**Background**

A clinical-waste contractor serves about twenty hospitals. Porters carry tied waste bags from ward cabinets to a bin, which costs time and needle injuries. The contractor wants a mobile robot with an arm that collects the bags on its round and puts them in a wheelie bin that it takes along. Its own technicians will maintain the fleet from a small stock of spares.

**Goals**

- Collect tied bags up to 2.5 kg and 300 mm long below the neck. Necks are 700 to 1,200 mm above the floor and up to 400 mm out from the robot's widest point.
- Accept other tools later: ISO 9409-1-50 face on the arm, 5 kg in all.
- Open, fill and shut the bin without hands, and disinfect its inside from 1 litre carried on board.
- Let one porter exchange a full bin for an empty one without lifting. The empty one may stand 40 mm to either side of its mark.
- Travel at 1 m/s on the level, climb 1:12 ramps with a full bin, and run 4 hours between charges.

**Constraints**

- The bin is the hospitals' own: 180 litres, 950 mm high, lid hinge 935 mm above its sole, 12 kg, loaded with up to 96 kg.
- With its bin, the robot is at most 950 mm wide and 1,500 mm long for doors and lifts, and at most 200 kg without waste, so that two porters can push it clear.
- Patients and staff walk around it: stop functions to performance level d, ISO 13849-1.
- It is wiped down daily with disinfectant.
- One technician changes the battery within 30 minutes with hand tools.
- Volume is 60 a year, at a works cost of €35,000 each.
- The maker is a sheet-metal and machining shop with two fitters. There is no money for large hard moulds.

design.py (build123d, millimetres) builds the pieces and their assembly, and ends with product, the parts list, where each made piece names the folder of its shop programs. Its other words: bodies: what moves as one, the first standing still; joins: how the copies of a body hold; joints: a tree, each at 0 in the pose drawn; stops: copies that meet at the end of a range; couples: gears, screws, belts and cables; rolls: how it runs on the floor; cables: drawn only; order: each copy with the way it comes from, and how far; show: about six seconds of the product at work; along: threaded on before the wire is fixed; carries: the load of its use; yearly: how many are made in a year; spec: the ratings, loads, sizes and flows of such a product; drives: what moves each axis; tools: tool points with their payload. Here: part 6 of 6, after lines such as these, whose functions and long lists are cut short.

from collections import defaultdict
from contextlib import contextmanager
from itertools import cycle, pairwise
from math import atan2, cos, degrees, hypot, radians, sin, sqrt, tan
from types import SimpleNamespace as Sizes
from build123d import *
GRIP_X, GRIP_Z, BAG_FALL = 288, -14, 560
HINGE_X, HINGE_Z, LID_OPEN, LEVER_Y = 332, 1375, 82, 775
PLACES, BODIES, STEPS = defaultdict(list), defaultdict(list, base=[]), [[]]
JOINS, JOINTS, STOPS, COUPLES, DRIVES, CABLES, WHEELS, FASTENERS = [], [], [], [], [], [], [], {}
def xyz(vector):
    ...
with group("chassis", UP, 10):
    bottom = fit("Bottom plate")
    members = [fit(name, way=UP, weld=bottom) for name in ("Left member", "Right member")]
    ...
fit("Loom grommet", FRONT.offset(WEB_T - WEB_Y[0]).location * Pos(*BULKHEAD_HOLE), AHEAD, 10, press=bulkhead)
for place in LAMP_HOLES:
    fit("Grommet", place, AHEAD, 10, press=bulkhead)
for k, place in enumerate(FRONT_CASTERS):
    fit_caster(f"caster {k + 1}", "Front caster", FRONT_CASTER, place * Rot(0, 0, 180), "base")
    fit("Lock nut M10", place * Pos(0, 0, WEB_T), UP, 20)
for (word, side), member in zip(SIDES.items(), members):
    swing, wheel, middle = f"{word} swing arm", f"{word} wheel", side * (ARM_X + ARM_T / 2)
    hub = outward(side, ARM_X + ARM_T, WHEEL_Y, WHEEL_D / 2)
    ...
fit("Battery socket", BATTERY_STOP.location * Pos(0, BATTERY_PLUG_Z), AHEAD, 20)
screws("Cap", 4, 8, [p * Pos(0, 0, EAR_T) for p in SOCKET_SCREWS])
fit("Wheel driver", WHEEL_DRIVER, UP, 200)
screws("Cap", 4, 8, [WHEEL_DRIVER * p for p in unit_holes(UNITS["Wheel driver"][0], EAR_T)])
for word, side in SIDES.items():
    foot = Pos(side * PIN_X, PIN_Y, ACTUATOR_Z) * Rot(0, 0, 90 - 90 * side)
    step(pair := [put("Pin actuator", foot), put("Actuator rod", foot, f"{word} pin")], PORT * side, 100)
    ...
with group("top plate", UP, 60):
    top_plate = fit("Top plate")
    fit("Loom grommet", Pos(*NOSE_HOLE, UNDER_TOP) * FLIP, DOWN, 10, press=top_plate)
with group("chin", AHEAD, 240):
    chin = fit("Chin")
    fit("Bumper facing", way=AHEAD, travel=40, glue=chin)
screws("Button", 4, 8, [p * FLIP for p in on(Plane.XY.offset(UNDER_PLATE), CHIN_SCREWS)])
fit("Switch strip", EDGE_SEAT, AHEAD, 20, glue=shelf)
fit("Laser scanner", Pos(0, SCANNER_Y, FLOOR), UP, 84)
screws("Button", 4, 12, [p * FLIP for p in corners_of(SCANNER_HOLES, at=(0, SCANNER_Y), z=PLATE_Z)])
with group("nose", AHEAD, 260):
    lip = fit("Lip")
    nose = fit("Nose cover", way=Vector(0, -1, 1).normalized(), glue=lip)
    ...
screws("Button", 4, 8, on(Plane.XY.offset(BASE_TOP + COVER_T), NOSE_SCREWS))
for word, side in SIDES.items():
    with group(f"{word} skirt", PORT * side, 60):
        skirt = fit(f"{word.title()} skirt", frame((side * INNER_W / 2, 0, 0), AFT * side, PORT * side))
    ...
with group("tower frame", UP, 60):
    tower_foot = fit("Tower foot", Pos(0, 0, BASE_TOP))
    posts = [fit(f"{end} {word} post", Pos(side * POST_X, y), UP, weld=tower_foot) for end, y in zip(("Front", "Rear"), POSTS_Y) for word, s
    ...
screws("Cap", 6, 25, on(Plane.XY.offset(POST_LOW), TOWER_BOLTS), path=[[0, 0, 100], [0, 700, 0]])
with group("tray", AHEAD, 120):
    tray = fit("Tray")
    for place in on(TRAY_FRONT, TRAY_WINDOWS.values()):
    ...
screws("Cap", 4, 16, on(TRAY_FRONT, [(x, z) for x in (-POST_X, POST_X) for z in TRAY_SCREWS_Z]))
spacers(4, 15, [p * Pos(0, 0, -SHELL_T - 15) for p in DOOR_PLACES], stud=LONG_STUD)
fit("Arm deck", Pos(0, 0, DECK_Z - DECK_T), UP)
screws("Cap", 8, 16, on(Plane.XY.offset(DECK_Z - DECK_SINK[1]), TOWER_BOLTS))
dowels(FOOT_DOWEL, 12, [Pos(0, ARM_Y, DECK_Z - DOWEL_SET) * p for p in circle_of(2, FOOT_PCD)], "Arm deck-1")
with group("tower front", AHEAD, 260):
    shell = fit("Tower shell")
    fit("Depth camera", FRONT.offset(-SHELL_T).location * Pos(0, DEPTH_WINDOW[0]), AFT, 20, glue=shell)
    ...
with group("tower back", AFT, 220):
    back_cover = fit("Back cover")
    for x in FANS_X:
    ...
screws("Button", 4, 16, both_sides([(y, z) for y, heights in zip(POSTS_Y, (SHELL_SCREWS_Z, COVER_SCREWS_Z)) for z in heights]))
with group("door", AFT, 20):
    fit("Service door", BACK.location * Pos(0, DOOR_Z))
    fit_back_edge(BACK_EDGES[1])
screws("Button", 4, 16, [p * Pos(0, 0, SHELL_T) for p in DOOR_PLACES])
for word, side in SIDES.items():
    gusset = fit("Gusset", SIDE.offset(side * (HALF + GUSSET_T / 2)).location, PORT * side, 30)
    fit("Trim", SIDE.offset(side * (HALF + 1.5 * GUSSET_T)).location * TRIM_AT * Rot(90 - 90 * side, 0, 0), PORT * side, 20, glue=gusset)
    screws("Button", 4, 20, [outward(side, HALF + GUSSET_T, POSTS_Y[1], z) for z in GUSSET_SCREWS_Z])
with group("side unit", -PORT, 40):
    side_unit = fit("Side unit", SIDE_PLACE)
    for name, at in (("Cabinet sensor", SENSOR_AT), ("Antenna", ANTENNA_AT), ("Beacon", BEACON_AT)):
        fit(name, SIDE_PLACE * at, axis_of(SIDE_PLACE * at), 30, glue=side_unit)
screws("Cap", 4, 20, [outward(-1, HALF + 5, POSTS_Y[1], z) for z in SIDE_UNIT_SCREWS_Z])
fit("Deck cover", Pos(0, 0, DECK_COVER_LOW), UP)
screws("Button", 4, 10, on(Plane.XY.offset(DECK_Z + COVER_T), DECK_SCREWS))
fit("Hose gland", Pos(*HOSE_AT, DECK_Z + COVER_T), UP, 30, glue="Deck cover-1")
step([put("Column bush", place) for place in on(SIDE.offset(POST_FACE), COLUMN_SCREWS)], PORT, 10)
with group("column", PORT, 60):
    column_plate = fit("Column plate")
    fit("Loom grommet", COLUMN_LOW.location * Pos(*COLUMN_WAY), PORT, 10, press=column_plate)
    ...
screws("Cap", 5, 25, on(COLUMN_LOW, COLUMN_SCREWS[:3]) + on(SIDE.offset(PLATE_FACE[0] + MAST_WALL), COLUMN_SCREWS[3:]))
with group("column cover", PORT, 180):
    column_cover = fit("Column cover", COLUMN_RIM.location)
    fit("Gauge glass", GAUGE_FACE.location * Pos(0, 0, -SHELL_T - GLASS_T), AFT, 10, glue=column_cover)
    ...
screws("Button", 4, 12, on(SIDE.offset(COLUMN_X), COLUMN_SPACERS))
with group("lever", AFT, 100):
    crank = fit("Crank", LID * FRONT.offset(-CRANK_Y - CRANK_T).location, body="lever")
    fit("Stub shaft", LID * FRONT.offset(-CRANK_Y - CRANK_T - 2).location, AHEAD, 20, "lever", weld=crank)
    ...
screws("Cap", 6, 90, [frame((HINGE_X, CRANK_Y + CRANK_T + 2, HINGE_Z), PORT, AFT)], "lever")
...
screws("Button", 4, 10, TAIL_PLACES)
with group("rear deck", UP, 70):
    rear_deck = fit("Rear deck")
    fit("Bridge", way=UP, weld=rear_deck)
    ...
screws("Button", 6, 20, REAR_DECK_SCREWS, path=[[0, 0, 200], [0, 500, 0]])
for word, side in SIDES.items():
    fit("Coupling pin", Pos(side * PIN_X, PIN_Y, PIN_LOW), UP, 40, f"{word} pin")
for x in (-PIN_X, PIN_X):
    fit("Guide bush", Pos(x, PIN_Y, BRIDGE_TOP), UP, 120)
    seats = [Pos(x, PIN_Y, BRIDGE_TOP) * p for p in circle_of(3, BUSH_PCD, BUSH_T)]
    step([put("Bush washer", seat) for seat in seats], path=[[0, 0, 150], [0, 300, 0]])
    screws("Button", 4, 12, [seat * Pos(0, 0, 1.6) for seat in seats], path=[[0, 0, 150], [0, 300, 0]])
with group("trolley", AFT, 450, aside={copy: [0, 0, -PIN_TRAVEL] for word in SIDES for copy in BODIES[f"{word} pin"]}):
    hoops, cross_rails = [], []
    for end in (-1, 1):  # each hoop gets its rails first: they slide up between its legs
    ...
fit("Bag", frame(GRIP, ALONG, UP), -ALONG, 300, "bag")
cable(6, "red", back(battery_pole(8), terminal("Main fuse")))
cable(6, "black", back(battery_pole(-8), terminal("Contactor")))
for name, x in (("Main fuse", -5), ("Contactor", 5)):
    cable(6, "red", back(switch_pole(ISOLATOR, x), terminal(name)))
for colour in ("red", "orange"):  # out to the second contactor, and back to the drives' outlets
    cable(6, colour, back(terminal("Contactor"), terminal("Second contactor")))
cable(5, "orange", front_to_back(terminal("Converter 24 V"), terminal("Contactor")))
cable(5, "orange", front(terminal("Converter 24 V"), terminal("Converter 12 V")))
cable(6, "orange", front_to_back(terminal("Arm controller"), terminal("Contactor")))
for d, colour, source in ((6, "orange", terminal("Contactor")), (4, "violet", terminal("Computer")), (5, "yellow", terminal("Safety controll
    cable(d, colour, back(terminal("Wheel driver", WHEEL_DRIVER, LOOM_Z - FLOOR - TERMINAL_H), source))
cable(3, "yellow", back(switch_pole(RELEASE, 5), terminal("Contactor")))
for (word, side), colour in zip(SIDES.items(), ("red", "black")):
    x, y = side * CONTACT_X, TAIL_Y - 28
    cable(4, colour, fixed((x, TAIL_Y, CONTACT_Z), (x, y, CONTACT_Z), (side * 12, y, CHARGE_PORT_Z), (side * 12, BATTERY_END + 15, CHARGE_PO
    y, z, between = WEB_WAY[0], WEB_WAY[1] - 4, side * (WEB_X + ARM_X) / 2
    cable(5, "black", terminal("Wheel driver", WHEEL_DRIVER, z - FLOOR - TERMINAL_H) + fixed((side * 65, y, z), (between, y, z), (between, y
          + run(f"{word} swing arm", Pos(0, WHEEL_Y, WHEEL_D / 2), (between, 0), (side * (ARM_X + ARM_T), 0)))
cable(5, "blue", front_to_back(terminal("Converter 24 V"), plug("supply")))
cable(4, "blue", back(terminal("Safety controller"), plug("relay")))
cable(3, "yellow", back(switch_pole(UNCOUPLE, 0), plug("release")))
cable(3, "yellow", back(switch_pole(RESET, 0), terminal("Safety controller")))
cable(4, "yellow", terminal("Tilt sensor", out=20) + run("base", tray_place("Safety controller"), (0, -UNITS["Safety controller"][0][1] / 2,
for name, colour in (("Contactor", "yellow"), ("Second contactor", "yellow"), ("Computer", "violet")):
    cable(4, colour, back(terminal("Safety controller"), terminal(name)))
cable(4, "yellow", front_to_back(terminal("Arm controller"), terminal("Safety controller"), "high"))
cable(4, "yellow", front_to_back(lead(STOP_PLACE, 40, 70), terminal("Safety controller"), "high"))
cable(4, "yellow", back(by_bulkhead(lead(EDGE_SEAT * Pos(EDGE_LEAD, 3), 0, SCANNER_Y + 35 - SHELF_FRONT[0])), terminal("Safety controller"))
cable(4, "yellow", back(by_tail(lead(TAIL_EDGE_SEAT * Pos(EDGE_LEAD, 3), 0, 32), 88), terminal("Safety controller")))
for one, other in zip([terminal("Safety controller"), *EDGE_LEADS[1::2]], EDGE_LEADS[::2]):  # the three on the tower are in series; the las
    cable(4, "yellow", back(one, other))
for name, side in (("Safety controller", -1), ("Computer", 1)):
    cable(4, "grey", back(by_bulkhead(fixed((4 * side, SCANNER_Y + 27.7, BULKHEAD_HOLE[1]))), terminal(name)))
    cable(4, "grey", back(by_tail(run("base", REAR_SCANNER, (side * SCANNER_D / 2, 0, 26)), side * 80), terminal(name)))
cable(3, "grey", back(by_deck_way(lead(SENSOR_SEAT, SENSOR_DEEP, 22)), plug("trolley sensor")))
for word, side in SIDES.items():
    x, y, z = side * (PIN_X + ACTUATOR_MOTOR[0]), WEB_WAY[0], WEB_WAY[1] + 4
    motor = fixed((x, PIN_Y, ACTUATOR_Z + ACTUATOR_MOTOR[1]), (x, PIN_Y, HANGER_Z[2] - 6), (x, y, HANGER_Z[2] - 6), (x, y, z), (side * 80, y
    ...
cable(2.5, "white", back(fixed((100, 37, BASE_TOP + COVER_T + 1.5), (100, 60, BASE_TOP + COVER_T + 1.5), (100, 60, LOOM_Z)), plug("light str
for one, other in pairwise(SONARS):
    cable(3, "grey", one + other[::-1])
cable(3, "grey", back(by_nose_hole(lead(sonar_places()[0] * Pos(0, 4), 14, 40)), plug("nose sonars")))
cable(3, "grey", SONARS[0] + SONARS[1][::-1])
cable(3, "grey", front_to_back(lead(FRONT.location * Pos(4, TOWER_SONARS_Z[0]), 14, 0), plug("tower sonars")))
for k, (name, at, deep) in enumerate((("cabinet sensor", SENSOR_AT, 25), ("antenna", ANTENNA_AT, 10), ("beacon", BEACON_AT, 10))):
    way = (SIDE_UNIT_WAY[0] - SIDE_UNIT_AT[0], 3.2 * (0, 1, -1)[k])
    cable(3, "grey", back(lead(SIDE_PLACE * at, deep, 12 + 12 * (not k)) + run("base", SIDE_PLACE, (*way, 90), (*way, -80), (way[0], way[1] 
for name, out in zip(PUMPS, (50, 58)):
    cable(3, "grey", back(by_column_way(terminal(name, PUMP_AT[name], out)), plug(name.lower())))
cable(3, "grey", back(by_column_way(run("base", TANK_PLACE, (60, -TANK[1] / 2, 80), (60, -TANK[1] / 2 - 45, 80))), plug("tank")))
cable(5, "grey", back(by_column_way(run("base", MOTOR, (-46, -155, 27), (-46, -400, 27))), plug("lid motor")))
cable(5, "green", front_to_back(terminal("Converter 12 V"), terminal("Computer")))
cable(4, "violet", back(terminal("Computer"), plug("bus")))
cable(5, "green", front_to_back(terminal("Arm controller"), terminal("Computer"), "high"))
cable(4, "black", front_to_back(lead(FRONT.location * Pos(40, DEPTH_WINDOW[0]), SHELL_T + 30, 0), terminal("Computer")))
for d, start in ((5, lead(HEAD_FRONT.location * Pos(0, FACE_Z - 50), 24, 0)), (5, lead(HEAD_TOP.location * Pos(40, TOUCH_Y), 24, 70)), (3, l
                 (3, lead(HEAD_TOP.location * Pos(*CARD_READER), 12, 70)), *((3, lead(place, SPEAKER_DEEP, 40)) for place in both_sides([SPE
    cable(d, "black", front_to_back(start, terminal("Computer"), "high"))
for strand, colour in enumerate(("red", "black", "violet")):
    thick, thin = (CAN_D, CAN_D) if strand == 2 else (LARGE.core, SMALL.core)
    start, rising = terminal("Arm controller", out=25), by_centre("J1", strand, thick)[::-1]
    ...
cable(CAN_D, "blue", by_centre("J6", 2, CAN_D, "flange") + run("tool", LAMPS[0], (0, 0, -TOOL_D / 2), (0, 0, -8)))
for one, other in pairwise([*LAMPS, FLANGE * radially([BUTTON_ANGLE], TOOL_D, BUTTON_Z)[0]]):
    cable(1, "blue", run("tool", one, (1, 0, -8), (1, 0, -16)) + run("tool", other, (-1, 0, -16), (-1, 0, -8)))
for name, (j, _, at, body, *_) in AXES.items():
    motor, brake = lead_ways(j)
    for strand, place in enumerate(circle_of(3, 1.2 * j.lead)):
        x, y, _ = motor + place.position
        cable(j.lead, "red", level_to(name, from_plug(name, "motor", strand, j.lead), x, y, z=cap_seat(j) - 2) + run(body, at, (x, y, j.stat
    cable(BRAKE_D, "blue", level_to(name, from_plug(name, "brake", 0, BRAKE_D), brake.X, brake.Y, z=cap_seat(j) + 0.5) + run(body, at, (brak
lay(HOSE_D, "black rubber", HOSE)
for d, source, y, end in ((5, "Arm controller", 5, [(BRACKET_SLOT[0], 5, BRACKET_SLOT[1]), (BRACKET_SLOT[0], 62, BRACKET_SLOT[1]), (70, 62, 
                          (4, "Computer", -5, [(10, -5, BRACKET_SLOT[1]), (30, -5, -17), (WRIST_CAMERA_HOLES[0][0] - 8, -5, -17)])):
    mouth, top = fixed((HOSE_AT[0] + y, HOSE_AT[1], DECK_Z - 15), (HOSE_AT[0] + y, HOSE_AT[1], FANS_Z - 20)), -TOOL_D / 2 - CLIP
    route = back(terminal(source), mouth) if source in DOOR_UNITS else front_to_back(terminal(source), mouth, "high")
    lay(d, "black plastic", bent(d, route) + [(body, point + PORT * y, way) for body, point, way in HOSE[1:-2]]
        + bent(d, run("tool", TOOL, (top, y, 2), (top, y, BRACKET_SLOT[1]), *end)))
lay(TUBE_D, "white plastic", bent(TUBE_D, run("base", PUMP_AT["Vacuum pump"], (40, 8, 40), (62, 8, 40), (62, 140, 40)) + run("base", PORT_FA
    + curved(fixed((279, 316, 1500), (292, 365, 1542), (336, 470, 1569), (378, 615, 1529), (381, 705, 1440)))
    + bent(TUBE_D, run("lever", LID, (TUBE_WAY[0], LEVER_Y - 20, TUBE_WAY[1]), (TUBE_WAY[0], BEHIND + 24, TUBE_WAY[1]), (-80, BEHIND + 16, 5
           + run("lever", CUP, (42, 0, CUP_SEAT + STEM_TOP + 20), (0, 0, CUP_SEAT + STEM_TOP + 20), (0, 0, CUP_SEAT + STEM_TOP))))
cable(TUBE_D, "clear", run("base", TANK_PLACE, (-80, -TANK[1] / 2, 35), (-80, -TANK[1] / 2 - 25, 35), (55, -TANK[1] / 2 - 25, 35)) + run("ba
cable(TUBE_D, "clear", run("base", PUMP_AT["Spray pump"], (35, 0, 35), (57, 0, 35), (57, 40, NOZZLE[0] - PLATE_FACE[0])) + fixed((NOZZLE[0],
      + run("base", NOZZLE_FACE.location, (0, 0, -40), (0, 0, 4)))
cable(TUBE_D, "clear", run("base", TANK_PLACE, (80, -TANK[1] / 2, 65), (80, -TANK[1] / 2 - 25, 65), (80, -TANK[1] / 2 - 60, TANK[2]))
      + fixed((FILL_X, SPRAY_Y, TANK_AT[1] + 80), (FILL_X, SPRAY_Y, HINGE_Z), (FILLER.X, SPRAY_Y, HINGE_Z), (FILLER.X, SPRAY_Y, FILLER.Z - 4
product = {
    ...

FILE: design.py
    # 48 V, 60 A: battery (BMS), its drawer socket, main fuse, isolator, distribution box. Its contactor and the second one, in series, switch the wheel driver (30 A fuse) and the arm controller (15 A); the converters (10 A) stay on
    # Charging: the dock's sprung fingers reach over the safety edge to the tail's contacts; these go to the battery's own port, which is dead until the dock answers
    # 24 V, 8 A: converter, power board (5 A fuse, and a resettable fuse for each branch). 12 V, 8 A: converter, computer, which feeds displays, cameras, card reader and speakers
    # Hub motors with brakes and encoders: wheel driver, one hybrid cable each; its CAN cable comes from the computer
    # J1 to J6: a drive board in each joint (16 A or 4 A peak in the windings, three current amplifiers, brake output, both read heads). 48 V and CAN run from the arm controller from board to board;
    # it holds the arm to 700 W, 15 A, and each wrist board has a 7 A fuse at its inlet. The board of J6 switches the flange's lamps (12 V) and reads the teach button
    # Gripper: arm controller. Wrist camera: computer. Both leads run in the hose
    # Lid motor with encoder and two end switches, pin actuators with two end switches each: the power board's bridges and inputs; bridges and spray pump are fed through a relay output of the safety controller
    # Vacuum pump, fans, lamps, beacon: the power board's switches. Sonars, tank switch, cabinet sensor, trolley sensor, tag reader: its inputs; CAN to the computer
    # Safety controller, each input on two channels: stop button, the edges on nose, tail and tower, both scanners, the tilt sensor, both contactors' mirror contacts, and both wheels' encoders by way of the wheel driver
    # Protective stop, by a scanner's field: wheel driver and arm controller brake with their motors and hold still under power, watched for standstill, and the bridges pause; 2 s after the field is clear all go on by themselves
    # Emergency stop, by the button, an edge or too much speed: the same ramp, and at standstill or after 0.8 s torque off, both contactors and the bridges' supply drop, and the brakes close. The reset button re-arms it
    # The scanners are never muted. The safety controller picks their fields by the wheels' measured speed and direction; the computer can only ask for the docking field, which leaves out the charger's or the trolley's outline
    # With that field the safety controller allows 0.1 m/s, at which the robot stops within 6, half of what the edges give
    # While the tilt sensor reports a ramp, it allows 0.5 m/s. For ramps the computer sets the wheel driver to brake at 0.63 m/s2 instead of 1.63: a stop then takes 0.8 s and 200, and the scanners' fields for that speed must allow for it
    # Release key: past the contactors, from an outlet of its own, it opens the wheels' brakes and nothing else, so the trolley stays coupled
    # Uncouple key: while it is held, it feeds the pins' bridges, which draw the pins down. The robot parks itself with a tenth of its charge left for both
    "cables": CABLES,
    "rolls": {"along": [0, -1, 0], "wheels": WHEELS},
    "tools": [{"on": "Tool flange-1", "at": xyz(TOOL.position), "payload_kg": 5}],  # at the flange, so the gripper is part of it
    "order": STEPS[0],
    "carries": [{"on": ["Bin-1"], "newtons": 940}],  # 96 kg, the most that the maker of such a bin allows
    "show": [
        {"move": {"J1": 52, "J3": -10, "J4": 10}, "seconds": 0.9},
        {"move": {"roll": 400, "lever": -LID_OPEN, "lid": -LID_OPEN}, "seconds": 1},
        {"move": {"J2": 65, "J3": 25, "J4": 32, "J5": -30, "J6": 122}, "seconds": 1.4},
        {"move": {"J2": 0, "J3": -10, "J4": 10, "J5": 0, "J6": 0, "lever": 0, "lid": 0}, "seconds": 1.4},
        {"move": {"J1": 0, "J3": 0, "J4": 0}, "seconds": 0.9},
        {"move": {"finger 1": 35}, "seconds": 0.3}, {"move": {"bag": BAG_FALL}, "seconds": 0.4}],
    "spec": {"grams": 165000, "volts": 48},
}
